**Background**

Contract welding shops run small batches at changing benches and jigs. They operate and repair their own machines. They need a mobile welding cell: a seven-axis collaborative arm with a MIG torch that travels with its power source, wire feeder and controls. The maker builds robots and has its own machining and sheet-metal shops.

**Goals**

- Reach seams 1.4 m from the arm's shoulder axis to the torch tip.
- Carry 4 kg at the tool flange besides the torch, for seam sensors.
- Turn every axis at 100°/s or more, and repeat a position within ±0.2 mm.
- Weld at up to 350 A.
- Near people, keep the tool under 250 mm/s and 140 N. An emergency stop must be in reach wherever the operator works, and a trapped person can be freed during a power cut.
- One person moves the cell over a level shop floor without tools. It stands firm while welding.
- One fitter exchanges a joint's drive on site within half a shift, without measuring equipment.

**Constraints**

- Standing area 1.25 × 1.1 m, the arm's overhang aside. Mass at most 275 kg.
- It carries a given power source (715 × 445 × 630 mm, 60 kg) and feeder (470 mm high, 23 kg with wire). The torch cable is 20 mm thick.
- Tool flange to ISO 9409-1-50-4-M6.
- Arm and controls run on 230 V single phase and draw 650 W in work. The power source has its own supply.
- Indoors, with grinding dust, fume and spatter.
- ISO 10218-1, ISO/TS 15066 and IEC 60204-1 apply.
- 80 cells a year. Making cost at most €45,000.
- No single piece may need tooling above €5,000. Two fitters assemble each cell.

---

## What loads the cell

The worst case is the arm straight out and level, with 4 kg at the flange and the torch fitted. With estimated link masses, the moment at the shoulder is (3.8×0.05 + 6.0×0.50 + 1.8×0.68 + 2.2×1.00 + 1.6×1.15 + 0.7×1.21 + 1.6×1.32 + 4×1.25) kg m × 9.81 = 161 N m. That figure sizes the joints and the pedestal.

I book 215 kg for the cell. My heaviest estimate, with a full spool and all wheels, is 246 kg, so I size the wheels for that.

## Where the arm stands

| Layout | Result |
|---|---|
| Welder stacked on the cabinet | 178 + 603 + 630 = 1,411 mm high, above the shoulder at 1,137; the stack blocks the arm |
| Arm on the cabinet roof | 1.5 mm sheet would have to carry 161 N m |
| **Arm on a column between cabinet and welder** | Uses the 300 mm gap between them; heavy units stand low on both sides |

The skid is 914 mm square, with rails of 76 × 102 mm box section. The column is 152.4 mm square with a 4.8 mm wall. Two cross members stand at x = 3 and 155, under its faces at 2.8 and 155.2, so the moment goes into them and not into the deck plate. The column is 575 mm long with I = 1.03×10⁷ mm⁴. It tilts by 161,000 × 575 / (210,000 × 1.03×10⁷) = 4.3×10⁻⁵ rad, or 0.05 mm at 1,250 mm. A 101.6 mm tube of the same wall would be 3.5 times softer.

## Wheels to travel, feet to weld

Braked casters left in place would let the arm rock the cell. A separate jack is a tool to lose. I put a foot pedal at each rail end. Its cam presses a hinged plate down, and the caster under it lifts the levelling feet by 15 mm. The cam comes to rest on a flat just past centre.

On an uneven floor two diagonal wheels, 1,087 mm apart, may carry everything. With the centre of mass an estimated 42 mm toward one, that wheel takes 246 × 9.81 × (0.5 + 42 / 1,087) = 1,300 N, against 135 kg (1,324 N) rated. That leaves only 2%, and it counts on the arm reaching away from the feeder. With the arm folded in, the centre lies an estimated 80 mm toward that wheel, which would then carry about 1,380 N. So the cell may be moved on a level floor only, where all four wheels bear. But the pedals go down one by one, and with three down, two diagonal wheels carry nearly everything even there. The casters must be rated for 200 kg (1,962 N); whether such a caster fits under the plate at the same height has to be checked. Pedal and plate are hard anodised and greased, because the cam's contact pressure is high.

## Seven joints from three cartridges

The buyer repairs the joints, so each drive is a cartridge that slides into its housing from the front. It holds a frameless 48 V motor, a 120:1 strain wave set, a crossed roller bearing, brake, encoders and drive board. Planetary gears cost less, but their backlash works against ±0.2 mm. One step of the coarser, 17-bit encoder track is at most 2π × 1,250 / 131,072 = 0.06 mm at the flange.

Two sizes instead of three would save stock. But medium drives in the wrist add 0.575 kg each in bearing, gear set and motor alone, or 17 N m at the shoulder. That makes 178 N m, over its rating.

| Axis | Static need, N m (estimate) | Rated / peak, N m | Speed, °/s |
|---|---|---|---|
| Base | 0 on a level floor | 175 / 400 | 120 |
| Shoulder | 161 | 175 / 400 | 120 |
| Upper arm roll | 62 | 80 / 190 | 120 |
| Elbow | 54 | 80 / 190 | 150 |
| Forearm roll | 15 | 25 / 65 | 180 |
| Wrist bend | 10 | 25 / 65 | 180 |
| Tool roll | 2 | 25 / 65 | 180 |

The large motor gives 2.1 × 120 × 0.7 = 176 N m at the joint. At 120°/s it runs at 2,400 rpm. The base joint's bearing takes the arm's moment as tilt: about 2 × 161 / 0.085 m = 3.8 kN on its rollers, to be confirmed with the supplier.

## Joining the links from outside

Bolted flanges would need screw heads inside the hollow joints, or a wider flange outside. Instead a ring in two halves clamps the rims of output and link, drawn up by two screws and a 20° flank. A 3 mm key only sets the angle: 161 N m at its 48 mm radius would put 3.3 kN on a pin that stands 1.5 mm proud. Friction must carry the torque. M4 screws at 3.6 N m pull with 3.6 / (0.2 × 0.004) = 4.5 kN each. At a friction of 0.15 the large seam then holds about 320 N m, before losses round the ring. That covers the rated torque but not the 400 N m peak, so the controller holds the torque below a slip limit, which a test has to find. In the same way the medium seams, with M3 screws at 1.8 N m, hold about 160 of their 190 N m peak, and the small ones, at 1.1 N m, barely their 65 N m. The controller's limit doesn't bind the brakes: in a power cut a medium joint's brake closes on the moving arm and can put 2 × 120 = 240 N m on its seam. That seam may then slip, load its key and lose the joint's zero. So before release the medium joints need a ring that clamps harder, or a weaker brake that still holds their 62 N m, and then a test.

## Pieces, materials and processes

The €5,000 limit rules out die casting and moulds for the housings and caps.

| Pieces | Material | Process, and what it asks |
|---|---|---|
| Base and six knuckles | A356 | Sand cast with one core, 4 mm walls, milled at the openings |
| Knuckle caps, pods, roller frames | PA12 | Sintered from powder; no tooling |
| Cartridge cases and plates | 6061-T6 | Turned and drilled |
| Output flanges, clamp discs, joint rings | 7075-T6 | Turned; the rings slit and plated |
| Rotor shafts | 42CrMo4 | Turned, journals ground |
| Arm tubes and ends | 6061-T6 | Drawn tube, turned ends bonded in |
| Skid and pedestal | S235 | Sawn tube and laser-cut plate, welded |
| Caster brackets | S355 | Laser cut and folded |
| Cabinet and door | DC01, 1.5 mm | Laser cut and folded |
| Cable guide | 5052-H32 sheet, 6061-T6 brackets | Folded sheet; laser-cut plate |
| Handle, torch arm | 6061-T6 | Turned and milled; milled |

Welder, feeder, torch, casters, motors, gear sets, bearings, brakes and cabinet gear are bought.

## The torch cable stays outside

The large and medium joints have a 19 mm bore, so a 20 mm cable can't pass. It runs through an open roller guide on the upper arm, with 31 mm between rollers. An overhead boom would add height to a cell that has to travel. The cable is 4 m long, and its spare length hangs in a bight behind the welder. I estimate the longest need at 3.1 m while each axis stays within half a turn of its middle; the controller holds it there when the torch is on.

The torch leans 14° on its arm, which brings the tip 361 mm beyond the flange and only 16 mm off the tool axis. The last joint can then turn the torch with little travel of the tip.

Power, brake, safety and data wires run inside, from board to board through the hollow joints. Insulated screws and a laminate disc keep welding current out of the arm.

## Stopping and freeing

One stop button sits on the cabinet. A second is in a box on a 5 m lead, with an enabling switch and brake release. The motors brake the arm first; then the brakes close and the contactors drop. A battery feeds the safety relay and the brake supply after a power cut.

## Assembly and service

Weld and coat the skid, fit its lifts, then mount welder, feeder and cabinet as ballast. Bolt on the base and join the links outward, threading the harness. Caps, trough and torch follow. The cable is laid in last, and the guide's channel closes over it with four screws.

To change a drive, take off the caps and unplug the harness, open the joint ring, draw off the link and unscrew the cartridge. Its zero is where the key lines up with the housing's neck, so it is set on the bench. Beyond the shoulder the arm weighs 17.7 kg and would drop from an opened ring, so before a ring or the base's bolts are loosened it must hang in a sling from the shop's hoist.

## Check against the brief

| Target | Verdict |
|---|---|
| Tip reach 1.4 m | Met: 1,250 + 361 = 1,611 mm, arm straight |
| 4 kg besides the torch | Missed so far: the torch takes all four M6 threads, so its arm must get a seat for the sensors. The load is then to be tested: with its centre at the flange, estimated masses give 161 N m and the torch cable about 8, of 175 at the shoulder, the tightest axis. A margin of 3% is less than the masses' uncertainty, so the links must be weighed first, and lightened if they come out heavier |
| 100°/s | Met: 120°/s on the slowest axes |
| ±0.2 mm | To be tested |
| 350 A | Not shown yet: source, torch and work clamp are rated for it, with 70 mm² leads, but the given feeder's current rating is to be confirmed before release |
| 250 mm/s, 140 N, standards | Missed while the axes have neither mechanical stops nor safety-rated limits, and while the cable bight can lie on the floor, where someone could trip on it; speed, force and the rest to be tested |
| Stop in reach; freeing in a power cut | Provided; to be tested |
| Moved by one person | Missed: one wheel may have to carry 1,380 N, 4% over its caster's rating, and a caster for 200 kg that fits has yet to be found. Then to be tested; pedal force estimated at 230 N, 430 N at worst |
| Stands firm | Won't tip: swung from one side to the other, the stretched arm shifts the centre of mass by 2 × 161 / (215 × 9.81) = 0.15 m even at the lower mass, from about 0.035 m off the middle; the feet stand 0.42 m out. Steadiness to be tested |
| Drive exchange in half a shift | To be tested |
| 1.25 × 1.1 m | Met without the cable tray: about 1.12 × 0.99 m over swivelled wheels, cable bight and isolator knob. The tray may reach 0.13 m past the bight |
| 275 kg | Met on estimate: 215 kg booked, 246 kg at most |
| 650 W | To be tested; the motor supply can give 48 × 21 = 1,008 W, so the computer limits the draw |
| Dust and spatter | Gaskets and seals fitted; to be tested |
| 230 V; tool flange; given welder and feeder | Met: the supplies take 100 to 240 V, and both units have seats on tray and deck. The flange has the threads, dowel hole and centring bore of ISO 9409-1-50-4-M6, and its 63 mm rim, a step 4 mm high, on which a tool can centre with a collar no deeper than that. On a 67 mm circle the heads of the flange's four screws would reach in to 60 mm and cut the rim, so they stand on 71.5 mm, sunk in a shoulder 82 mm wide. The cable clips' M4 threads are in that shoulder's edge |
| Tooling limit; two fitters | Not costed; to be tested |
| €45,000 | Not costed; sand castings, printed caps, three cartridge sizes and a box-section skid serve it |

The trade-off I accept:

- The base has no cap, so its board is reached only with the arm lifted off its four bolts.

Still open:
- With the guide close over the feeder, the cable bight can touch the floor. Someone could trip on it, so a tray at the skid's end must catch it first; its size has to be worked out within the standing area, and clear of the rear wheels and of a foot on their pedals.
- Axes have no hard stops, so the torch cable and the inner harness rely on the controller's limits. ISO 10218-1 asks for mechanical stops or safety-rated limits, so one or the other has to be worked out.
- The large and medium joint rings would slip before their drives reach peak torque, and the small ones may. A medium ring may also slip when its brake closes on the moving arm in a power cut, so ring or brake must change.

The model below still has the casters for 135 kg, no cable tray, medium rings that their brakes can slip, and axes without stops or safety-rated limits. All four hold up its release, because people could come to harm. The sling is shop gear, so the service manual calls for it, and goes out with the first cell.

design.py (build123d, millimetres) builds the pieces and their assembly, and ends with product, the parts list, where each made piece names the folder of its shop programs. Its other words: bodies: what moves as one, the first standing still; joins: how the copies of a body hold; joints: a tree, each at 0 in the pose drawn; stops: copies that meet at the end of a range; couples: gears, screws, belts and cables; followers: pushed along until they touch; cables: drawn only; order: each copy with the way it comes from, and how far; show: about six seconds of the product at work; pushed: stays until it is moved on; yearly: how many are made in a year; spec: the ratings, loads, sizes and flows of such a product; drives: what moves each axis; tools: tool points with their payload; unit: two parts of one bought reducer or screw. Part 1 of 5:

FILE: design.py
"""Mobile welding cell: a seven-axis collaborative arm with a MIG torch, on a skid with its cabinet, welder and wire feeder."""
import math
from dataclasses import dataclass
from functools import cache
from types import SimpleNamespace

from build123d import *


class Dims(SimpleNamespace):
    """The named sizes of one piece."""
    __eq__, __hash__ = object.__eq__, object.__hash__


# ---------------------------------------------------------------- threads and fits
PITCH = {2: 0.4, 3: 0.5, 4: 0.7, 5: 0.8, 6: 1.0, 8: 1.25, 10: 1.5, 12: 1.75, 16: 2.0}
CLEAR = {3: 3.4, 4: 4.5, 5: 5.5, 6: 6.6, 8: 9.0, 10: 11.0}
HEAD = {3: 5.5, 4: 7.0, 5: 8.5, 6: 10.0, 8: 13.0, 10: 16.0}  # ISO 4762
KEY = {3: 2.5, 4: 3.0, 5: 4.0, 6: 5.0, 8: 6.0, 10: 8.0}
LOCK_NUT = {6: (10, 5.2, 7), 8: (13, 6.8, 9.2)}
WASHER = {5: (5.3, 10, 1), 6: (6.4, 12, 1.6)}  # ISO 7089
LEAD = 0.5  # lead-in chamfer
EDGE_BREAK = 0.3  # on every cut edge that a hand or a cable meets: small pieces are tumbled, the guide's brackets chamfered, and large sheets and tube ends brushed
SLIP = 0.04  # play of a pilot, off the shaft
BOND = 0.06  # play of a bonded seat
LINK_PLAY = 0.1  # of the large pilots in a housing
NIP = 0.15  # left open beside a main bearing's outer ring, which may be 0.1 under width, so that the screws always clamp it
DISC_PILOT = 2  # the clamp disc enters the inner ring, and lies flat on the output flange
DISC_SHIM = 0.3  # between the disc's rim and the inner ring; picked 0.02 over the measured gap
TIGHT = 0.012  # interference of a bearing ring
DOWEL_FIT = 0.02  # a dowel's hole is reamed so much under size in one piece, and so much over in the other
DIAMOND = Dims(land=0.25, flank=30, under=0.01, neck=(0.4, 0.8))  # a diamond pin: width of its lands in diameters, slope of its flats, its g6 head, and the grinding relief behind that

# ---------------------------------------------------------------- joint cartridges
# z = 0 is the housing's face, the output lies above it. Shaft, brake, encoder and board come in two sizes.
# The upright plugs of a board stand at x toward the neck and y aside; "plug" is their height when mated, "wire" that of a power wire.
# A lead's wires lie side by side in a notch of the board's rim, and bow over into an upright socket that stands "inward" of them; the bow may "lean" aside, clear of the cap's lug.
BRAKE_LEAD = Dims(d=0.8, wires=(-0.5, 0.5), notch=4, inward=6.5, plug=6.5, lean=0)
ENCODER_LEAD = Dims(d=1, wires=(0,), notch=8, inward=6.5, plug=6.5, lean=0)  # a flat cable
ARM_REAR = Dims(name="Arm", tube=22, shaft_bore=23.5, nose=28, journal=30, flat=0.7, bearing=37, bearing_code=6706, tube_bearing=(25, 32), tube_bearing_code=6705, tube_seal=(28, 4), shaft_seal=(37, 4),
                brake=62, brake_len=12, brake_circle=54, brake_nm=2, board=80, wire=2.8, lead_notch=15, plug=24, poles=7.2,
                leads={"motor": Dims(d=2.4, wires=(-3.5, 0, 3.5), notch=12, inward=15, plug=18, lean=9), "brake": BRAKE_LEAD, "encoder": ENCODER_LEAD},
                plugs={"bus in": (26, 14), "bus out": (28.5, 3.5), "signal in": (19, 23), "signal out": (6, 16)})
WRIST_REAR = Dims(name="Wrist", tube=12, shaft_bore=13, nose=16, journal=17, flat=0.5, bearing=23, bearing_code=6703, tube_bearing=(15, 21), tube_bearing_code=6702, tube_seal=(18, 3), shaft_seal=(23, 3),
                  brake=47, brake_len=9, brake_circle=38, brake_nm=0.4, board=60, wire=1.8, lead_notch=12, plug=16, poles=4,
                  leads={"motor": Dims(d=1.5, wires=(-2.5, 0, 2.5), notch=9, inward=9.5, plug=16, lean=0), "brake": BRAKE_LEAD, "encoder": ENCODER_LEAD},
                  plugs={"bus in": (18.5, 13), "bus out": (21.5, 3.5), "signal in": (6.5, 10.5), "signal out": (-4, 10.5)})
BOARD_NOTCH = Dims(deep=4, corner=1)  # keeps the leads inside the board's circle, so that a cartridge goes through its housing's bore plugged up
RATIO = 120
GAP = 1  # running gap at each joint line
RING = Dims(flank=20, air=0.3, split=2)  # a joint ring is a clamp in two halves, whose sloping flank draws a link onto its output; M3 at 1.8 N m (1.1 in the wrist), M4 at 3.6 N m
LINK_KEY = Dims(d=3, length=8, proud=1.5, z=2.5, way=(2.5, 4.5))  # a pin in the spigot, and the depth and length of its keyway in the link
SPIGOT_WALL = 9
TUBE_WALL, SLEEVE_WALL = 1, 0.5
BALL_BEARING_W = 4
ROTOR_SHIM = 0.5  # behind the rear bearing's outer ring; picked to leave the rotor 0.03 of end float between the two shoulders
PLATE_FLANGE, PLATE_T, PLATE_RECESS, PLATE_RIB = 5, 8, 3, 1  # the rib stands between the shaft's seal and its front bearing
SEAL_TRACK = 0.05  # under the shaft's journal, so that the bearing passes without scoring it
END_TURNS, ROTOR_GAP = 3, 1  # of the stator's winding, and between the rotor and the front bearing
GLAND = Dims(deep=0.75, wide=1.35)  # of an O-ring's step, in cords
CASE_CORD = 1.2  # of the O-ring round the main bearing
CASE_WALL, CASE_END = 3, 6
LEAD_NOTCH = Dims(deep=6.5, over=2, corner=2.5, slope=35)  # lets the stator slide in with its lead and plug
DISC_FLOAT = 0.15  # of a brake's disc, each way
ENCODER = Dims(length=8.2, post=5.5, ring=3.5, air=0.3, pilot=1, screw=(2, 6), screw_at=210)  # its posts keep the solder tails of the board's plugs off the output's ring
BOARD_T = 1.6
BRAKE_SCREW, BOARD_SCREW, RETAINER_SCREW = (3, 10), (3, 20), 10
RETAINER_DEPTH = 7
LEAD_HOLE = 5
SIGNAL_LEAD, SIGNAL_PLUG = 2.2, 6  # the bundle of logic, brake, safety and CAN wires, and the height of its plug
TOOL_PLUG = (9.5, 1)  # on the wrist's boards
BOARD_POSTS = (75, 180, 285)  # uneven, so that the board fits one way only
SOCKETS = {"motor": -42, "brake": -108, "encoder": 108}  # round the board's rim, from the neck


@dataclass(frozen=True, eq=False)
class Size:
    """One size of joint cartridge. Screws are (thread, length, count, circle), dowels (diameter, length)."""
    name: str
    ring: float  # outside of the joint line
    ring_w: float
    seat: float  # pilot of the cartridge in its housing
    rim: float  # outside of the two rims that the ring clamps
    grip: tuple  # their height, and the thickness of the output's and of the link's
    spigot: float  # pilot of the next link on the output flange
    ring_screw: tuple  # thread, length, seat of its head off the split
    mount_screw: tuple
    mount_dowel: tuple
    mount_land: float  # depth of the housing's tapped ring
    retainer_t: float
    bearing: tuple  # crossed roller: bore, outside, width
    land: float  # shoulder of the inner ring, on which the seal runs
    shoulder: float  # shoulder of the outer ring
    seal: tuple  # outside, width
    disc_t: float
    gear: int  # catalogue size of the strain wave set
    body: float  # outside of the circular spline
    pilot: float
    spline_w: float
    cord: float  # of the O-rings on its two pilots
    cup: tuple  # flexspline: outside, length, boss
    flex_screw: tuple
    flex_dowel: tuple  # and their circle
    spline_screw: tuple
    spline_dowel: tuple
    stator: tuple  # outside, bore, length
    case_flange: float
    rear: Dims
    motor: tuple  # N m, watts
    torque: tuple  # rated and peak at the joint, N m; the gearing passes 70 %
    grams: tuple  # main bearing, gear set, stator, rotor

    bearing_front = property(lambda s: -s.retainer_t)
    bearing_back = property(lambda s: s.bearing_front - s.bearing[2])
    case_front = property(lambda s: s.bearing_front - 2)
    seat_floor = property(lambda s: s.bearing_back - 3)
    bore = property(lambda s: s.body + 1.5)
    land_end = property(lambda s: s.seat_floor - s.mount_land)
    head_seat = property(lambda s: -s.mount_screw[0] - 0.5)
    flange_top = property(lambda s: GAP + s.ring_w)
    seam = property(lambda s: GAP + (s.ring_w - 1) / 2)
    groove = property(lambda s: s.rim - 2 * s.grip[0])
    spigot_top = property(lambda s: s.flange_top + 1.5)
    flange_floor = property(lambda s: s.bearing_front - 1)
    journal_end = property(lambda s: s.bearing_back + DISC_PILOT)
    boss_front = property(lambda s: s.bearing_back - s.disc_t + 1)
    flex_boss = property(lambda s: s.flex_screw[1] - (s.flange_floor - s.boss_front) + 1)
    cup_end = property(lambda s: s.boss_front - s.cup[1])
    spline_back = property(lambda s: s.cup_end + 2)
    spline_front = property(lambda s: s.spline_back + s.spline_w)
    plate_back = property(lambda s: s.spline_back - PLATE_T)
    motor_front = property(lambda s: s.spline_back - PLATE_FLANGE)
    recess_floor = property(lambda s: s.spline_back - PLATE_RECESS)
    seal_floor = property(lambda s: s.recess_floor - s.rear.shaft_seal[1])
    hub_end = property(lambda s: s.seal_floor - PLATE_RIB - BALL_BEARING_W)
    stator_front = property(lambda s: s.hub_end - ROTOR_GAP + END_TURNS)
    stator_back = property(lambda s: s.stator_front - s.stator[2])
    end_wall = property(lambda s: s.stator_back - 1)
    brake_front = property(lambda s: s.end_wall - CASE_END)
    encoder_front = property(lambda s: s.brake_front - s.rear.brake_len)
    board_front = property(lambda s: s.encoder_front - ENCODER.length - ENCODER.post)
    tube_front = property(lambda s: s.flange_floor - 1)
    tube_len = property(lambda s: s.tube_front - s.encoder_front + ENCODER.length + ENCODER.air + ENCODER.ring)
    sleeve_ends = property(lambda s: (s.board_front - BOARD_T - 0.4, s.flange_floor + 2))


LARGE = Size("Large", ring=134, ring_w=11, seat=128, rim=111, grip=(3, 2, 3), spigot=97, ring_screw=(4, 20, 10), mount_screw=(4, 30, 10, 119), mount_dowel=(4, 12), mount_land=18, retainer_t=7,
             bearing=(70, 100, 13), land=75, shoulder=92, seal=(95, 5), disc_t=6, gear=32, body=110, pilot=90, spline_w=16, cord=1, cup=(82, 42, 54),
             flex_screw=(8, 25, 8, 40), flex_dowel=(5, 24, 46), spline_screw=(5, 35, 8, 100), spline_dowel=(5, 32),
             stator=(85, 52, 32), case_flange=5, rear=ARM_REAR, motor=(2.1, 530), torque=(175, 400), grams=(350, 850, 560, 170))
MEDIUM = Size("Medium", ring=103, ring_w=8, seat=98, rim=86, grip=(2.5, 1.4, 2.5), spigot=74, ring_screw=(3, 16, 8), mount_screw=(3, 25, 10, 92), mount_dowel=(3, 10), mount_land=12, retainer_t=7,
              bearing=(50, 80, 13), land=55, shoulder=72, seal=(63, 5), disc_t=6, gear=25, body=85, pilot=67, spline_w=12, cord=0.8, cup=(62, 34, 44),
              flex_screw=(5, 25, 8, 34), flex_dowel=(4, 24, 37), spline_screw=(4, 30, 8, 75), spline_dowel=(4, 26),
              stator=(60, 40, 30), case_flange=4, rear=ARM_REAR, motor=(0.95, 300), torque=(80, 190), grams=(270, 400, 280, 70))
SMALL = Size("Small", ring=80, ring_w=8, seat=74, rim=61, grip=(2.5, 1.4, 2.5), spigot=49, ring_screw=(3, 16, 8), mount_screw=(3, 20, 6, 67.5), mount_dowel=(3, 10), mount_land=10, retainer_t=6,
             bearing=(35, 60, 10), land=40, shoulder=52, seal=(50, 4), disc_t=5, gear=17, body=60, pilot=48, spline_w=8, cord=0.6, cup=(44, 26, 30),
             flex_screw=(4, 20, 6, 21), flex_dowel=(3, 20, 24.6), spline_screw=(3, 25, 6, 54), spline_dowel=(3, 20),
             stator=(42, 26, 24), case_flange=3, rear=WRIST_REAR, motor=(0.3, 115), torque=(25, 65), grams=(130, 150, 130, 35))

# ---------------------------------------------------------------- arm
BASE_AT = (57, -130)
PEDESTAL_TOP = 780
BASE_SEAM, BASE_FACE = 908, 1017
UPPER_ARM, FOREARM, HAND = 650, 480, 120  # J2 to J4, J4 to J6, J6 to the tool flange
POSE = (118.5, 99, 202.5, 156.5, 164, 148, 143.5)  # each output against its housing
HOME, TRAVEL = 180, 360  # at home the arm stands straight up; each axis turns a full turn each way from there
SPEED = (120, 120, 120, 150, 180, 180, 180)
WALL, NECK_BORE = 4, 4  # of the castings, and how far a neck is bored past its ring
EGG = 0.12  # how much a knuckle narrows toward its tip
CAP_WALL, CAP_PILOT, GASKET_T, GASKET_SET = 2.5, 1.5, 3, 2


@dataclass(frozen=True, eq=False)
class Cap:
    """The slanted end of a knuckle, from where its two axes cross: crown and tip are (toward the neck, back along the joint)."""
    crown: tuple
    tip: tuple
    half_width: float
    height: float
    screw: tuple  # thread, length, toward the tip, to each side
    pocket: tuple  # diameter, floor
    lug_depth: float

    lug = property(lambda c: 3 * c.screw[0] + 1)


@dataclass(frozen=True, eq=False)
class Knuckle:
    """A joint housing: face and neck are measured from where its axis crosses the one before; it stands on an output of size `on`."""
    size: Size
    on: Size
    face: float
    neck: float
    waist: float  # radius of the neck inside the body
    blend: float
    cap: Cap


SHOULDER_CAP = Cap((-62, 25), (104, 106), 69, 21, (4, 16, 6, 33), (12, 5), 13)
ELBOW_CAP = Cap((-55, 15), (78, 78), 62, 18, (4, 16, 8, 33), (12, 5), 13)
WRIST_CAP = Cap((-41, 52), (54, 76), 42, 13, (3, 16, 4, 23), (6, 8.5), 8)
HAND_CAP = Cap((-41, 42), (52, 68), 43, 13, (3, 16, 4, 23), (6, 8.5), 8)
SHOULDER = Knuckle(LARGE, LARGE, face=108, neck=119, waist=50, blend=8, cap=SHOULDER_CAP)
ROLL = Knuckle(MEDIUM, LARGE, face=113, neck=96, waist=38, blend=8, cap=ELBOW_CAP)
ELBOW = Knuckle(MEDIUM, MEDIUM, face=105, neck=87, waist=38, blend=24, cap=ELBOW_CAP)
FOREARM_ROLL = Knuckle(SMALL, MEDIUM, face=76, neck=66, waist=34, blend=6, cap=HAND_CAP)
WRIST = Knuckle(SMALL, SMALL, face=56, neck=72, waist=32, blend=6, cap=WRIST_CAP)
HAND_ROLL = Knuckle(SMALL, SMALL, face=65, neck=67, waist=33, blend=6, cap=HAND_CAP)
KNUCKLES = (SHOULDER, ROLL, ELBOW, FOREARM_ROLL, WRIST, HAND_ROLL)
SIZES = (LARGE, *(k.size for k in KNUCKLES))
UPPER_TUBE = Dims(size=MEDIUM, d=102, wall=2.5, lap=25, head=UPPER_ARM - ROLL.face - ELBOW.neck - GAP)
FORE_TUBE = Dims(size=SMALL, d=80, wall=2, lap=20, head=FOREARM - FOREARM_ROLL.face - WRIST.neck - GAP)
TUBE_COLLAR, TUBE_WEB = 3, 6  # of the fittings: between tube and ring, and inside the tube
BASE = Dims(r=68, nose_r=45, nose_at=78, slope=38, rim=53, rim_t=14, screw=(5, 20), screw_r=58, dowel=(5, 12), slot=1, plate_t=10, draft=1.2)
BASE_SCREWS = (*[(BASE.screw_r * math.cos(math.radians(a)), BASE.screw_r * math.sin(math.radians(a))) for a in (90, 150, 210, 270)], (BASE.nose_at + 25, 25), (BASE.nose_at + 25, -25))
BASE_DOWELS = ((-BASE.screw_r, 0), (BASE.nose_at + 36, 0))  # in the housing, the second has a slot that points at the first
MOUNT = Dims(d=220, t=14, offset=22, circle=190, bolt=(10, 30), seat=(18, 12.5), dowel=(8, 20), slot=1.5)  # one dowel has a slot
BASE_SOCKET = Dims(thread=20, pitch=1.5, z=48, along=38, seat=28, r=BASE.r, wall=8)

# ---------------------------------------------------------------- handle and torch
HANDLE = Dims(block=(15, 44), width=60, across=82, bore=55, pilot=60, screw=(4, 10, 4, 71.5), tap_depth=7.5, wall=13.5, socket=8, socket_seat=15, socket_head=(14, 17), socket_cap=(30, 9))
POD = Dims(width=58, thick=28, side=34, height=44, screw=(3, 12), pitch=16, floor=4, button=(28, 14), grip=(18, 9, 21))
TOOL = Dims(d=82, rim=(63, 4), circle=50, thread=6, pilot=31.5, dowel=(6, 16), dowel_depth=7, counterbore=(7.5, 8.2), clip=(4, 5))  # ISO 9409-1-50-4-M6; the flange's own screws are sunk below the step of its rim
TOOL_FACE = HAND - HAND_ROLL.face
INSULATOR_T, INSULATOR_PILOT, INSULATOR_BORE = 3, 4, 12
BUSH = Dims(bore=6.2, d=8, hole=8.2, flange=11.5, t=1.5, length=9.5)  # insulates a tool screw
TORCH_ARM = Dims(length=191, lean=14, rise=27, t=20, deep=34, width=36, hub=76, recess=62, floor=10, ring=48, bore=36.1, thin=(44, 167), slit=4, slit_len=54, lever_at=36, screw=(6, 25))
TRUSS = Dims(start=58, pitch=20, count=4, height=29, rib=3, corner=2.2, depth=12)
TRIGGER = Dims(turn=200, reach=46, width=26, length=40, z=-94)
TORCH = Dims(d=36, back=228, grip=140, front=80, nut=106, flutes=6, corner=184, bend=35, bend_r=120, leg=166, nozzle=66, neck=16, cable=20, screw=(4, 8), screw_z=(58, -126), sunk=2.6)
TORCH_KEY = Dims(d=4, length=12, proud=5.5, notch=4)  # a pin in the torch seats in a notch of its clamp, which sets the nozzle's height and turn

# ---------------------------------------------------------------- cable guide
# A trough with both roller frames is screwed to the forks. The channel is its lid: it lifts off with the two top rollers after four screws, and the torch cable lifts out.
GUIDE = Dims(turn=285, lean=19, start=(152, 314), length=650, width=57, t=2, wall=50, end=(28, 53), screw=(5, 12), notch=11, frame_screw=(2.9, 9.5))
CLAMP = Dims(at=(188, 515), t=12, ring=125, arm=36, slit=6, window=(18, 90, 10), screw=(5, 35), screw_at=76, head=48, fork=(27, 14), fork_floor=30, fork_round=3)
TROUGH = Dims(t=1.5, inset=14.5, wall=35, spine=16, play=0.5, screw=(5, 10), screw_drop=8, lid_drop=-6)  # drops are from the guide's middle, down the fork
CLAMP_BORE = UPPER_TUBE.d + 0.25  # slides over the paint
ROLLER = Dims(d=10, length=29, pin=3, bore=3.2, pin_len=50, lid_pin_len=60, pin_play=0.3, at=20.5, rows=(12, 6), frame_len=28, proud=4, screw=(23.5, 17), gate=24, slot=3.6)

# ---------------------------------------------------------------- skid and pedestal
SKID = 914
RAIL = Dims(w=76.2, h=101.6, wall=6.35, r=8, under=76)
RAIL_Y = (SKID - RAIL.w) / 2
SKID_TOP = RAIL.under + RAIL.h
FOOT = Dims(x=419, thread=16, pad=68, stem=120, sole=2, access=20)
CROSS = Dims(w=50.8, wall=4.8, r=8, at=(3, 155, 365))  # the rear casters swivel clear of the last one
COLUMN = Dims(w=152.4, wall=4.8, r=10, x=BASE_AT[0] + MOUNT.offset, y=BASE_AT[1])
DECK = Dims(x=(-90, 440), y=(-270, 10), t=8, vent=50, corner=10, notch=(418, -205))  # the notch lets the near rear pedal swing by
TOP_PLATE = Dims(w=230, t=19.6, corner=20)
GUSSET = Dims(w=80, h=200, t=6, toe=12)
TRAY = Dims(x=(-300, 385), y=(24, 448), t=4, window=(190, 200), windows=(-150, 260))
# A caster lift: the pedal's cam presses a hinged plate down level, and comes to rest on its flat just past centre. Places are (off the rail, up).
# Cam and plate are hard anodised and run in MoS2 grease. Each rail end has a lift
CASTER = Dims(x=-429, rear_x=445, width=50, t=3, z=(81, 173), cheek=45, pivot=(33, 146), bolt=(8, 60), screw=(6, 10), screw_z=(112, 148), pedal=38, swing=90, washer=(8.4, 24, 2.5), spring=(8.4, 16, 0.5))
PEDAL_STOP = Dims(d=8, at=(23, 119))  # a pin flush with both cheeks, on which the cam lands as its flat comes level
CASTER_PLATE = Dims(hinge=(12, 92), fold=26, width=CASTER.pedal, length=70, under=7, over=14, stem=12, stem_at=46, bolt=(6, 60), washer=(6.4, 12, 2.5), spring=(6.4, 12, 0.5))
# A braked swivel caster screws into each plate by its M12 stem, with thread locker. With the pedals down the cell rolls on them, its feet off the floor
SWIVEL = Dims(height=100, trail=24, stem=20, hexagon=(19, 5), cap=(42, 4), crown=(46, 11), kingpin=12, leg=(2.5, 10), wheel=(75, 32), tread=8, dish=(56, 20, 3), axle=8, head=(13, 4), brake=(24, 8, 5), play=0.1, side_play=0.5, kg=135)
PEDAL_SIDE = ((3, 170, 2), (3, 161, 2), (20, 152, 6), (20, 133, 10), (46, 133, 10), (58, 140, 6), (73, 140, 4), (73, 162, 20), (50, 215, 60), (59, 266, 3), (45, 266, 3), (36, 215, 70), (24, 180, 12))  # off the rail, up, radius

# ---------------------------------------------------------------- cabinet
CABINET = Dims(x=(-314, 422), front=-460, back=-280, top=781, t=1.5, rim=35, lip=13.5, bolt=(5, 12))
CABINET_BOLTS = ((-240, -RAIL_Y), (340, -RAIL_Y), (CROSS.at[0], -335), (CROSS.at[2], -335))
DOOR = Dims(face=-482, bottom=179, flange=18, gasket=(10, 14), swing=100)
HINGE = Dims(x=414, y=-473, z=(308, 650), screw_x=400, pitch=25, leaf_x=399, leaf_at=32)
LATCH = Dims(x=-254, z=(266, 727), hole=22.5, flats=20.1, d=28)  # the standard cut-out for a quarter-turn latch
ISOLATOR = Dims(x=-205, z=662, w=68, deep=28, knob=52, bar=(15, 12), shackle=(6, -17), hole=22.5, notch=(3.2, 12.9), neck=8)  # keyed hole to IEC 60947-5-1
FAN = Dims(y=-373, z=248, grille=(132, 128), hole=112, pitch=104.8, depth=25)  # the hole pattern of a 120 mm fan
PANEL = Dims(x=(-268, 376), z=(222, 736), y=CABINET.back - 10, t=4, inset=15, standoff=8.7, screw=(6, 12), gear_screw=(4, 6))
COMPUTER = Dims(size=(396, 123, 373), at=(150, 425), ears=(340, 387))
SUPPLY = Dims(size=(105, 61, 218), at=(-200, 450), ears=(70, 232))
SHUNT = Dims(size=(60, 45, 140), at=(-100, 450), ears=(36, 154))
BATTERY = Dims(size=(150, 90, 66), at=(-160, 278), ears=(120, 80))
EAR_T = 2
DIN = Dims(x=(-190, 300), z=685, w=35, h=7.5, screws=(-180, 290))  # EN 60715 top-hat rail
# Name, width, depth and middle along the rail
DIN_GEAR = {"Fuse holder": (54, 70, -149), "Breaker": (36, 70, -95), "Logic supply": (40, 100, -50), "Contactor": (45, 80, 5), "Safety relay": (45, 105, 100), "Network switch": (30, 75, 140),
            "Auxiliary supply": (22.5, 90, 167.5), "Terminal row": (100, 45, 230)}
STOP_AT, INLET_AT, VENT_AT = (-400, 720), (-340, 330), (-373, 560)  # y and z on the right wall
GUARD_PORT = Dims(at=(-400, 660), thread=16, pitch=1.5, neck=10)  # for a scanner or a gate switch, on the same wall
TABLET_PORT = Dims(at=(-293, 217), flange=(12.5, 53), shell=(8.4, 38), cut_out=(11, 40), pitch=47, screw=(3, 8))  # a 25-way D-sub at this y and z of the left wall
# The stop box is taken to where the operator works, and parked by its magnet on the back wall
STOP_BOX = Dims(at=(-190, 680), size=(72, 150, 58), button=42, reset=(-17, -8), release=(17, -8), selector=(0, -46), enabling=(6, 60, 24), magnet=(43, 6))
GLANDS = ((230, 205), (290, 205), (330, 205), (STOP_BOX.at[0], 205))  # x and z on the back wall: arm, welder's commands, welder's stop, stop box
DOOR_EARTH_AT, DOOR_CLAMP_X, DOOR_LEADS = (330, 330), 240, (14, 30)  # inside the door: the stud, the clamp, and the leads' half spacing and height
EARTH_AT = (-290, 400)  # x and z on the back wall

# ---------------------------------------------------------------- welding gear
WELDER = Dims(x=(-330, 385), y=(20, 465), top=811, frame=48, post=52, skirt=246, seam=611, louvres=6, louvre_top=545, louvre_pitch=43.5, screws=(296, 543, 632), recess=(9, 3), forks=((-220, -70), (125, 275)), bolt=(8, 12), boss=9, inlet=(380, 700),
              corner=58, knobs=((90, 126), (148, 66), (90, 56)))
WELDER_BOLTS = tuple((x, y) for x in (-265, 320) for y in (75, 340))
FEEDER = Dims(x=(255, 425), foot=(262, 418), y=(-215, -45), height=470, spool=(300, 103), spool_z=360, door=(105, 90, 578), bolt=(6, 10), gas_z=610)  # spool and drive rolls open to the cell's free end
WELD_LEAD = 16  # H01N2-D of 70 mm2, to the feeder and to the work clamp
WORK_CLAMP = Dims(x=420, width=24, bite=20, length=120, lead_y=230)  # its lead rises clear of the far rear pedal
CLAMP_REST = Dims(width=40, y=(-14, 60), t=8, screw=(5, 16), screw_y=-2, pitch=22)  # keeps the parked work clamp off the earthed skid
# The torch cable is 4 m long. Its spare length hangs behind the welder in an open bight, which pays out as the arm moves and draws back by its weight
TORCH_BIGHT = Dims(r=110, heading=55, bottom=332)
TORCH_HOME, TORCH_TRAVEL = (90, *6 * [HOME]), 180  # with the torch on, the controller keeps each axis within half a turn of here, so that the cable can't coil round the arm
TORCH_CABLE_RISE = ((610, 235, 882), (601, 238, 978), (569, 247, 1058), (512, 258, 1125), (440, 268, 1172), (205, 275, 1300), (35, 275, 1365), (-120, 230, 1400))
TORCH_CABLE_ARCH = ((-854, -375, 1317), (-979, -374, 1303), (-1127, -198, 1322), (-1252, -154, 1283))
FEEDER_BOLTS = tuple((x, y) for x in (275, 405) for y in (FEEDER.y[0] - 14, FEEDER.y[1] + 14))


# ================================================================ sketches and holes
def sin(degrees):
    return math.sin(math.radians(degrees))


def cos(degrees):
    return math.cos(math.radians(degrees))


def tan(degrees):
    return math.tan(math.radians(degrees))


def middle(pair):
    return (pair[0] + pair[1]) / 2


def span(pair):
    return pair[1] - pair[0]


def level(z):
    return Plane.XY.offset(z)


def half_section(*corners):
    """The half section of a round piece, from corners (diameter, z) or (diameter, z, chamfer)."""
    points, outline = [Vector(c[0] / 2, 0, c[1]) for c in corners], []
    for i, (corner, here) in enumerate(zip(corners, points)):
        beside = points[i - 1], points[(i + 1) % len(points)]
        outline += [here + (p - here).normalized() * corner[2] for p in beside] if len(corner) > 2 else [here]
    return Face(Wire.make_polygon(outline))


def ring_section(bore, outside, z0, z1):
    return half_section((bore, z0), (outside, z0), (outside, z1), (bore, z1))


def rounded_outline(*corners):
    """A flat outline from corners (x, y) or (x, y, radius)."""
    with BuildSketch() as outline:
        Polygon(*[c[:2] for c in corners], align=None)
        for corner in corners:
            if len(corner) > 2 and corner[2]:
                fillet(outline.vertices().sort_by_distance((*corner[:2], 0))[0], corner[2])
    face = outline.face()
    return face if face.normal_at().Z > 0 else -face


def bent_strip(points, t):
    """The section of a sheet whose middle runs through points; its bends have an inside radius of one thickness."""
    line, sides = [Vector(p) for p in points], []
    ways = [(b - a).normalized() for a, b in zip(line, line[1:])]
    for side in (1, -1):
        row = []
        for p, before, after in zip(line, [ways[0], *ways], [*ways, ways[-1]]):
            turn = before.cross(after).Z
            q = p + Vector(0, 0, 1).cross(before + after) * (side * t / 2 / (1 + before.dot(after)))
            row.append((q.X, q.Y, 0 if abs(turn) < 1e-6 else t if turn * side > 0 else 2 * t))
        sides += row[::side]
    return rounded_outline(*sides)


def circle_of(count, circle, z=0.0, start=0.0, under=False):
    """Places on a bolt circle; their z points up, or down if the screws come from under."""
    return [Rot(0, 0, start + 360 * i / count) * Pos(circle / 2, 0, z) * Rot(180 * under, 0, 0) for i in range(count)]


def round_rim(count, diameter, z, start=0.0):
    """Places round a rim; their z points outward."""
    return [Rot(0, 0, start + 360 * i / count) * Pos(diameter / 2, 0, z) * Rot(0, 90, 0) for i in range(count)]


def facing(point, way):
    return Plane(origin=point, z_dir=way).location


def cut_holes(places, *corners):
    """Cuts a hole of this half section at each place, against the place's z."""
    tool = Solid.revolve(half_section(*corners), 360, Axis.Z)
    add([place * tool for place in places], mode=Mode.SUBTRACT)


def drill(places, d, depth, above=0.0):
    cut_holes(places, (0, above), (d, above), (d, -depth), (0, -depth))


def drill_blind(places, d, depth):
    cut_holes(places, (0, 0), (d, 0), (d, -depth), (0, -depth - 0.3 * d))


def tap_blind(places, thread, depth, above=0.0):
    core, floor = thread - PITCH[thread], -depth - 2 * PITCH[thread]
    cut_holes(places, (0, above), (thread, above), (thread, -depth), (core, -depth), (core, floor), (0, floor - 0.3 * core))


def block(x, y, z, mode=Mode.ADD):
    with Locations((middle(x), middle(y), middle(z))):
        Box(abs(span(x)), abs(span(y)), abs(span(z)), mode=mode)


# ================================================================ castings and caps
def egg(crown, tip, half_width, narrowing):
    """A closed egg-shaped outline from crown to tip, symmetric about y = 0."""
    centre, reach, count = (crown + tip) / 2, (tip - crown) / 2, 20
    turns = [360 * i / count for i in range(count)]
    points = [centre + reach * cos(t) + Vector(0, half_width * sin(t) * (1 - narrowing * cos(t)), 0) for t in turns]
    return Face(Wire([Edge.make_spline(points, periodic=True, parameters=list(range(count + 1)))]))


def knuckle_section(k, f, wall=0.0):
    """The section at fraction f of the way from the round face to the slanted rim."""
    r, cap = k.size.ring / 2, k.cap
    wide, long = 1 - (1 - min(f, 1)) ** 3, 1 - (1 - min(f, 1)) ** 2
    crown_share = wide if cap.crown[0] < -r else f ** 2  # a crown that draws in does so late, and leaves a full wall round the cartridge's seat
    crown = Vector(-r + (cap.crown[0] + r) * crown_share, 0, -(k.face + cap.crown[1]) * f)
    tip = Vector(r + (cap.tip[0] - r) * long, 0, -(k.face + cap.tip[1]) * f)
    inward = (tip - crown) * (wall / (tip - crown).X)
    return egg(crown + inward, tip - inward, r + (cap.half_width - r) * wide - wall, EGG * long)


def cap_slope(cap):
    return math.degrees(math.atan2(cap.tip[1] - cap.crown[1], cap.tip[0] - cap.crown[0]))


def rim_place(k):
    """The middle of a knuckle's rim: x toward the tip, z out of the opening."""
    x, back = (middle(pair) for pair in zip(k.cap.crown, k.cap.tip))
    return Pos(x, 0, -k.face - back) * Rot(0, cap_slope(k.cap), 0) * Rot(180, 0, 0)


def neck_place(k):
    """The output that a knuckle stands on, seen from the knuckle."""
    return Pos(k.neck + GAP, 0, -k.face) * Rot(0, -90, 0)


def cap_screws(cap, z=0.0):
    return [Pos(cap.screw[2], side * cap.screw[3], z) for side in (1, -1)]


def mount_screws(s, z):
    return circle_of(s.mount_screw[2], s.mount_screw[3], z, start=180 / s.mount_screw[2])


def mount_dowel(s, z, under=False):
    """Between two screws: the cartridge fits its housing one way only."""
    return circle_of(1, s.mount_screw[3], z, start=360 / s.mount_screw[2], under=under)


def flank(s, d):
    """The height at diameter d of the sloping back of an output's rim."""
    return s.seam - s.grip[1] - (s.rim - d) / 2 * tan(RING.flank)


def output_corners(s):
    """What a link stands on: the rim for the joint ring, and the spigot."""
    spigot = s.spigot - LINK_PLAY
    return [(s.groove, flank(s, s.groove)), (s.rim, flank(s, s.rim)), (s.rim, s.seam, 0.3), (spigot, s.seam), (spigot, s.spigot_top, LEAD)]


def nose_corners(s):
    """The end of a link that stands on an output: its bore, its rim, and the groove for the joint ring."""
    back = s.seam + s.grip[2]
    return [(s.spigot, s.seam, LEAD), (s.rim, s.seam, 0.3), (s.rim, back), (s.groove, back), (s.groove, s.flange_top)]


def key_place(s):
    """The link key marks an output's zero."""
    return round_rim(1, s.spigot - LINK_PLAY, s.seam + LINK_KEY.z)[0]


KEY_DEPTH, KEYWAY_W = LINK_KEY.length - LINK_KEY.proud + 0.5, LINK_KEY.d + DOWEL_FIT


def keyway(s):
    deep, length = LINK_KEY.way
    with BuildPart() as way:
        with BuildSketch(level(s.seam - 1)):
            with Locations((s.spigot / 2, 0)):
                SlotOverall(2 * deep, KEYWAY_W)
        extrude(amount=length + 1)
    return way.part


def neck_section(k, wall=0.0):
    """The neck narrows in an arc from its ring into the body."""
    s, r = k.on, k.on.ring / 2 - wall
    end = k.neck + GAP - 2 - 2 * wall
    with BuildSketch(Plane.XZ) as section:
        with BuildLine():
            side = TangentArc((r, s.flange_top), (k.waist - wall, end), tangent=(-0.05, 1))
            Polyline(side @ 1, (0, end), (0, s.flange_top), side @ 0)
        make_face()
    return section.sketch.face()


@cache
def knuckle_skin(k):
    with BuildPart() as skin:
        loft([knuckle_section(k, i / 6) for i in range(7)])
        add(neck_place(k) * Solid.revolve(neck_section(k), 360, Axis.Z))
        faces = skin.faces().sort_by(SortBy.AREA)
        body, neck = faces.filter_by(GeomType.BSPLINE)[-1], faces.filter_by(GeomType.REVOLUTION)[-1]
        fillet([e for e in body.edges() if e in neck.edges()], k.blend)
    return skin.part


@cache
def knuckle_room(k):
    """What the core leaves hollow: the cartridge's room, the way through the neck, less the lugs for the cap."""
    s, on, cap = k.size, k.on, k.cap
    bore, land_end, lug = s.bore, s.land_end, cap.lug
    with BuildPart() as room:
        loft([knuckle_section(k, 1.1 * i / 6, WALL) for i in range(7)])
        revolve(half_section((0, land_end), (bore, land_end), (bore + 300, land_end - 130), (bore + 300, -400), (0, -400)), Axis.Z, mode=Mode.INTERSECT)
        with BuildPart(mode=Mode.PRIVATE) as throat:
            revolve(neck_section(k, WALL), Axis.Z)
            revolve(half_section((0, on.flange_top), (on.spigot - 4, on.flange_top), (on.spigot - 4, on.flange_top + 2), (on.spigot + 296, on.flange_top + 122), (0, on.flange_top + 122)), Axis.Z, mode=Mode.INTERSECT)
        add(neck_place(k) * throat.part)
        with BuildSketch(Plane(rim_place(k) * Pos(0, 0, -cap.lug_depth))):
            with Locations([(cap.screw[2], side * (cap.screw[3] + 30)) for side in (1, -1)]):
                SlotCenterToCenter(60, lug, rotation=90)
        extrude(amount=cap.lug_depth + 30, mode=Mode.SUBTRACT)
    return room.part


def cartridge_seat(s):
    bore, land_end = s.bore, s.land_end
    return half_section((0, 1), (s.seat + 2 * LEAD + 2, 1), (s.seat, -LEAD), (s.seat, s.seat_floor), (bore, s.seat_floor), (bore, land_end), (0, land_end))


def mount_depth(s):
    return s.mount_screw[1] - (s.head_seat - s.seat_floor) + 1.5


def cut_mounting_holes(s):
    tap_blind(mount_screws(s, s.seat_floor), s.mount_screw[0], mount_depth(s))
    drill_blind(mount_dowel(s, s.seat_floor), s.mount_dowel[0] + DOWEL_FIT, s.mount_dowel[1] / 2 + 1.5)


def make_knuckle(k):
    s, on, cap = k.size, k.on, k.cap
    with BuildPart() as knuckle:
        add(knuckle_skin(k))
        add(knuckle_room(k), mode=Mode.SUBTRACT)
        revolve(cartridge_seat(s), Axis.Z, mode=Mode.SUBTRACT)
        drill([neck_place(k) * Pos(0, 0, on.flange_top)], on.spigot, 1, above=NECK_BORE)
        add(neck_place(k) * Solid.revolve(half_section((on.spigot, on.flange_top), *nose_corners(on)), 360, Axis.Z))
        add(neck_place(k) * keyway(on), mode=Mode.SUBTRACT)
        cut_mounting_holes(s)
        lugs = [rim_place(k) * p for p in cap_screws(cap)]
        drill(lugs, 2 * cap.screw[0] + 1, CAP_PILOT)
        drill(lugs, cap.screw[0], cap.lug_depth)
    return knuckle.part


def cap_section(cap, inset, shrink=1.0, z=0.0):
    """The rim's outline in its own plane, inset, shrunk about its middle and raised along the joint's axis."""
    slope = cap_slope(cap)
    reach = (span((cap.crown[0], cap.tip[0])) / 2 - inset) / cos(slope) * shrink
    centre = Vector(z * tan(slope), 0, z)
    return egg(centre - Vector(reach, 0, 0), centre + Vector(reach, 0, 0), (cap.half_width - inset) * shrink, EGG)


CAP_CROWN = ((1, 0), (0.992, 0.22), (0.968, 0.44), (0.925, 0.63), (0.865, 0.78), (0.79, 0.875), (0.7, 0.935), (0.6, 0.97), (0.49, 0.99), (0.38, 1))  # width, height


@cache
def make_cap(cap):
    thread, floor = cap.screw[0], cap.pocket[1]
    with BuildPart() as room:
        loft([cap_section(cap, CAP_WALL + 0.5, w, h * (cap.height - CAP_WALL)) for w, h in CAP_CROWN])
        drill(cap_screws(cap, cap.height), cap.pocket[0] + 4, cap.height)
    with BuildPart() as cover:
        loft([cap_section(cap, 0, w, h * cap.height) for w, h in CAP_CROWN])
        add(room.part, mode=Mode.SUBTRACT)
        with BuildSketch():
            with Locations(cap_screws(cap)):
                Circle(thread + 0.25)
        extrude(amount=-CAP_PILOT - GASKET_SET)  # pilots in the lugs
        drill(cap_screws(cap, cap.height + 1), cap.pocket[0], cap.height + 1 - floor)
        drill(cap_screws(cap, floor), CLEAR[thread], floor + GASKET_SET + CAP_PILOT)
    return cover.part


@cache
def make_cap_gasket(cap):
    with BuildPart() as gasket:
        with BuildSketch():
            add(cap_section(cap, 0.3))
            add(cap_section(cap, WALL), mode=Mode.SUBTRACT)
        extrude(amount=GASKET_T, dir=(0, 0, 1))
    return gasket.part


def teardrop(inset=0.0):
    """The base's plan: round about the axis, with a nose to the rear for socket and wiring."""
    r, nose = BASE.r - inset, BASE.nose_r - inset
    a = flank_angle()
    with BuildSketch() as plan:
        with BuildLine():
            front = ThreePointArc((r * cos(a), r * sin(a)), (-r, 0), (r * cos(a), -r * sin(a)))
            back = ThreePointArc((BASE.nose_at + nose * cos(a), -nose * sin(a)), (BASE.nose_at + nose, 0), (BASE.nose_at + nose * cos(a), nose * sin(a)))
            Line(front @ 1, back @ 0)
            Line(back @ 1, front @ 0)
        make_face()
    return plan.face()


def flank_angle():
    return math.degrees(math.acos((BASE.r - BASE.nose_r) / BASE.nose_at))


SEAM_TAP_DEPTH, SEAM_DOWEL_DEPTH = BASE.screw[1] - BASE.plate_t + 1.5, BASE.dowel[1] / 2 + 1.5

BASE_HOUSING_H, BASE_FOOT_H = BASE_FACE - BASE_SEAM, BASE_SEAM - PEDESTAL_TOP


def base_cone(top, z):
    """What lies under the base's sloping shoulder."""
    return half_section((0, z), (top, z), (top + 400 * tan(BASE.slope), z - 200), (0, z - 200))


@cache
def base_housing_skin():
    with BuildPart() as skin:
        extrude(teardrop(), -BASE_HOUSING_H, dir=(0, 0, 1))
        revolve(base_cone(LARGE.ring, 0), Axis.Z, mode=Mode.INTERSECT)
    return skin.part


@cache
def base_housing_room():
    s, low = LARGE, -BASE_HOUSING_H
    land_end, opening = s.land_end, BASE.r - BASE.rim
    with BuildPart() as room:
        loft([Pos(0, 0, z) * teardrop(inset) for z, inset in ((low, opening), (low + BASE.rim_t, opening), (low + BASE.rim_t + 10, WALL), (land_end, WALL))], ruled=True)
        revolve(half_section((0, land_end), (s.bore, land_end), (s.ring + 2 * (6 - land_end) * tan(BASE.slope) - 3 * WALL, land_end - 6),
                             (s.ring + 400 * tan(BASE.slope) - 3 * WALL, -200), (0, -200)), Axis.Z, mode=Mode.INTERSECT)
    return room.part


def make_base_housing():
    s, low = LARGE, -BASE_HOUSING_H
    with BuildPart() as housing:
        add(base_housing_skin())
        add(base_housing_room(), mode=Mode.SUBTRACT)
        revolve(cartridge_seat(s), Axis.Z, mode=Mode.SUBTRACT)
        cut_mounting_holes(s)
        tap_blind([facing((x, y, low), (0, 0, -1)) for x, y in BASE_SCREWS], BASE.screw[0], SEAM_TAP_DEPTH)
        drill_blind([facing((x, y, low), (0, 0, -1)) for x, y in BASE_DOWELS], BASE.dowel[0] + DOWEL_FIT, SEAM_DOWEL_DEPTH)
        with BuildSketch(level(low)):
            with Locations(BASE_DOWELS[1]):
                SlotCenterToCenter(BASE.slot, BASE.dowel[0] + DOWEL_FIT)
        extrude(amount=SEAM_DOWEL_DEPTH, mode=Mode.SUBTRACT)
    return housing.part


def mount_bolts(z, x=MOUNT.offset):
    return [Pos(x, 0, 0) * p for p in circle_of(4, MOUNT.circle, z, start=45)]


def mount_dowels(z, x=MOUNT.offset):
    return [Pos(x, 0, 0) * p for p in circle_of(2, MOUNT.circle, z, start=90)]


def dowel_slot():
    """It points at the other dowel."""
    with BuildSketch() as slot:
        with Locations(mount_dowels(0)[1]):
            SlotCenterToCenter(MOUNT.slot, MOUNT.dowel[0] + DOWEL_FIT)
    return slot.face()


def base_socket_place():
    return Rot(0, 0, flank_angle()) * Pos(BASE_SOCKET.r, -BASE_SOCKET.along, BASE_SOCKET.z) * Rot(0, 90, 0)


def drafted_teardrop(inset, low, top):
    plans = [Pos(0, 0, z) * teardrop(inset - (BASE_FOOT_H - z) * tan(BASE.draft)) for z in (low, top)]
    return Solid.make_loft([plan.outer_wire() for plan in plans], ruled=True)


@cache
def base_foot_skin():
    with BuildPart() as skin:
        add(drafted_teardrop(0, 0, BASE_FOOT_H))  # the wall leans out of the sand
        with Locations((MOUNT.offset, 0, 0)):
            Cone(MOUNT.d / 2, MOUNT.d / 2 - 0.5, MOUNT.t, align=(Align.CENTER, Align.CENTER, Align.MIN))
        fillet(skin.faces().filter_by(Plane.XY).sort_by(Axis.Z)[1].inner_wires()[0].edges(), 3)
    return skin.part


@cache
def base_foot_room():
    with BuildPart() as room:
        add(drafted_teardrop(WALL, 0, BASE_FOOT_H - BASE.plate_t))
        fillet(room.edges().group_by(Axis.Z)[-1], 2)
        add(drafted_teardrop(BASE.r - BASE.rim, BASE_FOOT_H / 2, BASE_FOOT_H))
        cut_holes([base_socket_place()], (0, 0), (BASE_SOCKET.seat + 16, 0), (BASE_SOCKET.seat, -BASE_SOCKET.wall), (0, -BASE_SOCKET.wall))
    return room.part


def make_base_foot():
    with BuildPart() as foot:
        add(base_foot_skin())
        add(base_foot_room(), mode=Mode.SUBTRACT)
        drill(mount_bolts(MOUNT.t), CLEAR[MOUNT.bolt[0]], MOUNT.t)
        drill(mount_bolts(MOUNT.t), MOUNT.seat[0], MOUNT.t - MOUNT.seat[1], above=4)
        drill(mount_dowels(MOUNT.t)[:1], MOUNT.dowel[0] + DOWEL_FIT, MOUNT.t)
        extrude(dowel_slot(), MOUNT.t, dir=(0, 0, 1), mode=Mode.SUBTRACT)
        drill([Pos(x, y, BASE_FOOT_H) for x, y in BASE_SCREWS], CLEAR[BASE.screw[0]], BASE.plate_t)
        drill_blind([Pos(x, y, BASE_FOOT_H) for x, y in BASE_DOWELS], BASE.dowel[0] - DOWEL_FIT, BASE.dowel[1] / 2)
        drill([base_socket_place()], BASE_SOCKET.seat, 0, above=3)
        drill([base_socket_place()], BASE_SOCKET.thread, BASE_SOCKET.wall)
    return foot.part


# ================================================================ where the links stand
def standing_on(output, k):
    return output * neck_place(k).inverse()


def joint_frames():
    """The housing's face and the output's place for each of the seven joints."""
    faces, outputs = [Pos(*BASE_AT, BASE_FACE)], []
    for angle, k, tube in zip(POSE, (*KNUCKLES, None), (None, None, UPPER_TUBE, None, FORE_TUBE, None, None)):
        outputs.append(faces[-1] * Rot(0, 0, angle))
        if k:
            faces.append(standing_on(outputs[-1] * Pos(0, 0, tube.head if tube else 0), k))
    return faces, outputs


FACES, OUTPUTS = joint_frames()


# ================================================================ joint cartridges
def spline_screws(s, z):
    return circle_of(s.spline_screw[2], s.spline_screw[3], z, start=180 / s.spline_screw[2], under=True)


def flex_screws(s, z):
    return circle_of(s.flex_screw[2], s.flex_screw[3], z)


def flex_dowels(s, z, under=False):
    """Diamond pins, their lands along the circle: the pilots centre disc and flexspline, and the pins share the gear's torque with the screws' friction."""
    return circle_of(2, s.flex_dowel[2], z, start=180 / s.flex_screw[2], under=under)


def flex_dowel_depth(s):
    return s.flange_floor - s.journal_end - 0.5


def spline_dowel(s, z):
    """A diamond pin, its lands along the circle: the pilot centres the circular spline; the pin takes its torque to the gear case, and clocks the motor."""
    return circle_of(1, s.spline_screw[3], z, under=True)


def spline_dowel_depth(s):
    return s.spline_dowel[1] - s.spline_w - PLATE_FLANGE - s.case_flange + 1


def retainer_screws(s, z):
    """Two short screws keep the cartridge together until it is mounted."""
    return circle_of(2, s.mount_screw[3], z)


def brake_screws(rear, z):
    return circle_of(3, rear.brake_circle, z, under=True)


def board_screws(rear, z):
    return [circle_of(1, rear.brake_circle, z, start=a, under=True)[0] for a in BOARD_POSTS]


def lead_notch(s):
    """Where the motor's lead leaves its case, toward the neck."""
    with BuildSketch() as notch:
        with PolarLocations(s.stator[0] / 2 - LEAD_NOTCH.deep, 1, SOCKETS["motor"]):
            RectangleRounded(20, s.rear.lead_notch, LEAD_NOTCH.corner, align=(Align.MIN, Align.CENTER))
    return notch.face()


def spline_depth(s):
    return s.spline_screw[1] - s.case_flange - PLATE_FLANGE - s.spline_w + 1.5


def o_ring_step(bore, cord, z, way, gap=0.0):
    """The corners of a step in the mouth of a bore, from the bore to the face at z; `way` points into the piece, and the next piece stands `gap` off."""
    floor, outside = z + way * (GLAND.deep * cord - gap), bore + 2 * GLAND.wide * cord
    return [(bore, floor, 0.2), (outside, floor), (outside, z)]


@cache
def make_gear_case(s):
    seat = s.bearing[1] + 0.02
    with BuildPart() as case:
        revolve(half_section(*o_ring_step(seat, CASE_CORD, s.case_front, -1, NIP), (s.seat - LINK_PLAY, s.case_front, 0.3), (s.seat - LINK_PLAY, s.seat_floor, LEAD), (s.body, s.seat_floor), (s.body, s.spline_front, LEAD),
                             *o_ring_step(s.pilot, s.cord, s.spline_front, 1)[::-1], (s.pilot, s.bearing_back), (seat, s.bearing_back)), Axis.Z)
        drill(mount_screws(s, s.case_front), CLEAR[s.mount_screw[0]], s.case_front - s.seat_floor)
        tap_blind(retainer_screws(s, s.case_front), s.mount_screw[0], RETAINER_DEPTH)
        tap_blind(spline_screws(s, s.spline_front), s.spline_screw[0], spline_depth(s))
        drill_blind(spline_dowel(s, s.spline_front), s.spline_dowel[0] - DOWEL_FIT, spline_dowel_depth(s) + 1)
        drill_blind(mount_dowel(s, s.seat_floor, under=True), s.mount_dowel[0] - DOWEL_FIT, s.mount_dowel[1] / 2 + 1)
    return case.part


@cache
def make_retainer(s):
    back, lip, relief = s.case_front + NIP, s.seal[0] - 3, s.bearing_front + 0.8
    cleared = [(s.shoulder, relief), (lip, relief), (lip, -s.seal[1])] if lip < s.shoulder else [(s.shoulder, -s.seal[1])]
    with BuildPart() as retainer:
        revolve(half_section((s.seal[0], 0, LEAD), (s.rim, 0, 0.3), (s.rim, s.head_seat), (s.seat - 0.4, s.head_seat, 0.3), (s.seat - 0.4, back, 0.3), (s.bearing[1] + 0.05, back, 0.2),
                             (s.bearing[1] + 0.05, s.bearing_front), (s.shoulder, s.bearing_front), *cleared, (s.seal[0], -s.seal[1])), Axis.Z)
        drill(mount_screws(s, s.head_seat) + retainer_screws(s, s.head_seat), CLEAR[s.mount_screw[0]], s.head_seat - s.case_front)
    return retainer.part


@cache
def make_output_flange(s):
    rear, journal, end = s.rear, s.bearing[0] + TIGHT, s.journal_end
    pocket, heads = s.spigot - 2 * SPIGOT_WALL, s.flex_screw[3] + HEAD[s.flex_screw[0]] + 2
    mouth = [(pocket, s.spigot_top, LEAD), (pocket, s.seam + 2), (heads, s.seam + 2, LEAD)] if pocket > heads + 4 else [(heads, s.spigot_top, LEAD)]
    with BuildPart() as flange:
        revolve(half_section((s.groove, GAP), *output_corners(s), *mouth, (heads, s.flange_floor), (rear.tube - 2 * TUBE_WALL, s.flange_floor, 0.3), (rear.tube - 2 * TUBE_WALL, s.tube_front),
                             (rear.tube + BOND, s.tube_front), (rear.tube + BOND, end, LEAD), (journal, end, LEAD), (journal, s.bearing_front), (s.land, s.bearing_front, 0.3), (s.land, GAP)), Axis.Z)
        drill(flex_screws(s, s.flange_floor), CLEAR[s.flex_screw[0]], s.flange_floor - end)
        drill(flex_dowels(s, s.flange_floor), s.flex_dowel[0] - DOWEL_FIT, s.flange_floor - end)
        drill_blind([key_place(s)], LINK_KEY.d - DOWEL_FIT, KEY_DEPTH)
    return flange.part


@cache
def make_clamp_disc(s):
    front, rim, back, pilot, boss = s.journal_end, s.bearing_back - DISC_SHIM, s.bearing_back - s.disc_t, s.bearing[0] - SLIP, s.cup[2] + SLIP
    with BuildPart() as disc:
        revolve(half_section((pilot, front, LEAD), (pilot, rim), (s.land, rim, 0.3), (s.land, back, 0.3), (boss, back, 0.3), (boss, s.boss_front),
                             (s.rear.tube + 0.5, s.boss_front), (s.rear.tube + 0.5, front)), Axis.Z)
        drill(flex_screws(s, front), CLEAR[s.flex_screw[0]], front - s.boss_front)
        drill(flex_dowels(s, front), s.flex_dowel[0] + DOWEL_FIT, front - s.boss_front)
    return disc.part


@cache
def make_bearing_plate(s):
    """It shuts the grease in with the shaft's seal, and its hub holds the front bearing inside the stator's end turns."""
    seat, seal, rib, hub = s.rear.bearing + 0.02, s.rear.shaft_seal[0], s.rear.bearing - 2, s.stator[1]
    spigot, shoulder = s.stator[0] + BOND - 2 * SLIP, s.seal_floor - PLATE_RIB
    with BuildPart() as plate:
        revolve(half_section(*o_ring_step(s.pilot, s.cord, s.spline_back, -1), (s.body, s.spline_back, 0.3), (s.body, s.motor_front, 0.3), (spigot, s.motor_front), (spigot, s.plate_back, LEAD),
                             (hub, s.plate_back), (hub, s.hub_end, 0.3), (seat, s.hub_end, 0.3), (seat, shoulder), (rib, shoulder), (rib, s.seal_floor), (seal, s.seal_floor),
                             (seal, s.recess_floor, 0.3), (s.pilot, s.recess_floor)), Axis.Z)
        drill(spline_screws(s, s.motor_front), CLEAR[s.spline_screw[0]], PLATE_FLANGE)
        drill(spline_dowel(s, s.motor_front), s.spline_dowel[0] + 0.1, PLATE_FLANGE)
    return plate.part


@cache
def make_motor_case(s):
    rear, bore, outside, flange = s.rear, s.stator[0] + BOND, s.stator[0] + 2 * CASE_WALL, s.motor_front - s.case_flange
    seat, shoulder, spigot = rear.bearing + 0.02, s.end_wall - BALL_BEARING_W - ROTOR_SHIM, rear.bearing + 4
    with BuildPart() as case:
        revolve(half_section((bore, s.motor_front, LEAD), (s.body, s.motor_front, 0.3), (s.body, flange, 0.3), (outside, flange), (outside, s.brake_front, LEAD), (spigot, s.brake_front),
                             (spigot, s.brake_front - 1.5, 0.3), (rear.bearing - 3, s.brake_front - 1.5), (rear.bearing - 3, shoulder), (seat, shoulder), (seat, s.end_wall, 0.3),
                             (s.stator[0] - 2, s.end_wall), (s.stator[0] - 2, s.stator_back), (bore, s.stator_back)), Axis.Z)
        drill(spline_screws(s, flange), CLEAR[s.spline_screw[0]], s.case_flange)
        drill(brake_screws(rear, s.brake_front), BRAKE_SCREW[0], CASE_END)
        drill(spline_dowel(s, flange), s.spline_dowel[0] + 0.1, s.case_flange)
        extrude(Pos(0, 0, s.brake_front) * lead_notch(s), s.stator_back + LEAD_NOTCH.over - s.brake_front, dir=(0, 0, 1), mode=Mode.SUBTRACT)
    return case.part


def shaft_stations(s):
    """Front end, wave generator's shoulder, rotor's shoulder, rear end."""
    return s.cup_end + 11, s.cup_end + 0.5, s.stator_back + END_TURNS, s.encoder_front + ENCODER.pilot / 2 - ENCODER.ring


@cache
def make_rotor_shaft(s):
    rear, (front, wave, collar, back) = s.rear, shaft_stations(s)
    nose, track, journal, seat = rear.nose - SLIP, rear.journal - SEAL_TRACK, rear.journal + TIGHT, rear.journal + 2 - BOND
    with BuildPart() as shaft:
        revolve(half_section((rear.shaft_bore, front, 0.3), (nose, front, 0.3), (nose, wave), (track, wave, 0.3), (track, s.seal_floor), (journal, s.seal_floor - PLATE_RIB), (journal, s.hub_end), (seat, s.hub_end, 0.3),
                             (seat, collar), (seat + 2, collar), (seat + 2, s.stator_back), (seat, s.stator_back), (seat, s.end_wall, 0.3), (journal, s.end_wall), (journal, s.brake_front, 0.3),
                             (nose, s.brake_front), (nose, back, 0.3), (rear.shaft_bore, back, 0.3)), Axis.Z)
        for z in ((wave, front), (back, s.brake_front)):  # flats drive wave generator, brake and encoder ring
            block((nose / 2 - rear.flat, rear.journal), (-rear.journal, rear.journal), z, Mode.SUBTRACT)
    return shaft.part


@cache
def make_cable_tube(s):
    """It turns with the output, runs in a seal and a bearing, and carries the output's encoder ring."""
    bore, outside = s.rear.tube - 2 * TUBE_WALL, s.rear.tube
    with BuildPart() as tube:
        revolve(half_section((bore, 0), (outside, 0, 0.3), (outside, s.tube_len, 0.3), (bore, s.tube_len)), Axis.Z)
    return tube.part


@cache
def make_cable_sleeve(s):
    bore = s.rear.tube - 2 * TUBE_WALL
    with BuildPart() as sleeve:
        revolve(ring_section(bore - 2 * SLEEVE_WALL, bore - BOND, *s.sleeve_ends), Axis.Z)
    return sleeve.part


RING_HALVES = (Rot(0, 0, 90), Rot(0, 0, 270))


def ring_profile(s):
    lip, floor, back = s.groove + 2 * RING.air, s.rim + 2 * RING.air, s.seam + s.grip[2]
    low, top = GAP - RING.air, s.flange_top - RING.air
    return half_section((lip, low), (s.ring, low, 0.3), (s.ring, top, 0.3), (lip, top), (lip, back), (floor, back), (floor, flank(s, floor)), (lip, flank(s, lip)))


def ring_holes(s):
    """The seat of the screw at one end of a half, and the mouth of the thread at the other."""
    r, z = (s.rim + 2 * RING.air + s.ring) / 4, GAP - RING.air + s.ring_w / 2
    return facing((r, s.ring_screw[2], z), (0, 1, 0)), facing((-r, RING.split / 2, z), (0, -1, 0))


def ring_tap_depth(s):
    return s.ring_screw[1] - s.ring_screw[2] - RING.split / 2 + 1


@cache
def make_joint_ring(s):
    """One of its two like halves."""
    (seat, mouth), d = ring_holes(s), s.ring_screw[0]
    with BuildPart() as ring:
        revolve(ring_profile(s), Axis.Z, 180)
        block((-s.ring, s.ring), (0, RING.split / 2), (0, s.flange_top), Mode.SUBTRACT)
        with BuildSketch(Plane(seat.position, (1, 0, 0), (0, 1, 0))):  # the head's pocket is open to the outside
            with Locations((d, 0)):
                SlotCenterToCenter(2 * d, 2 * d)
        extrude(amount=s.ring / 2, mode=Mode.SUBTRACT)
        drill([seat], CLEAR[d], s.ring_screw[2])
        tap_blind([mouth], d, ring_tap_depth(s))
    return ring.part


def board_outline(rear):
    with BuildSketch() as outline:
        Circle(rear.board / 2)
        Circle(board_bore(rear) / 2, mode=Mode.SUBTRACT)
        for name, lead in rear.leads.items():
            with PolarLocations(rear.board / 2, 1, -SOCKETS[name]):
                RectangleRounded(2 * BOARD_NOTCH.deep, lead.notch, BOARD_NOTCH.corner, mode=Mode.SUBTRACT)
    return outline.face()


@cache
def make_drive_board(rear):
    with BuildPart() as board:
        extrude(board_outline(rear), BOARD_T, dir=(0, 0, 1))
        drill([Pos(x, y, BOARD_T) for x, y in board_holes(rear)], 3.2, BOARD_T)
    return board.part


def lead_radius(rear):
    """Where the leads pass the board."""
    return (rear.board - BOARD_NOTCH.deep) / 2
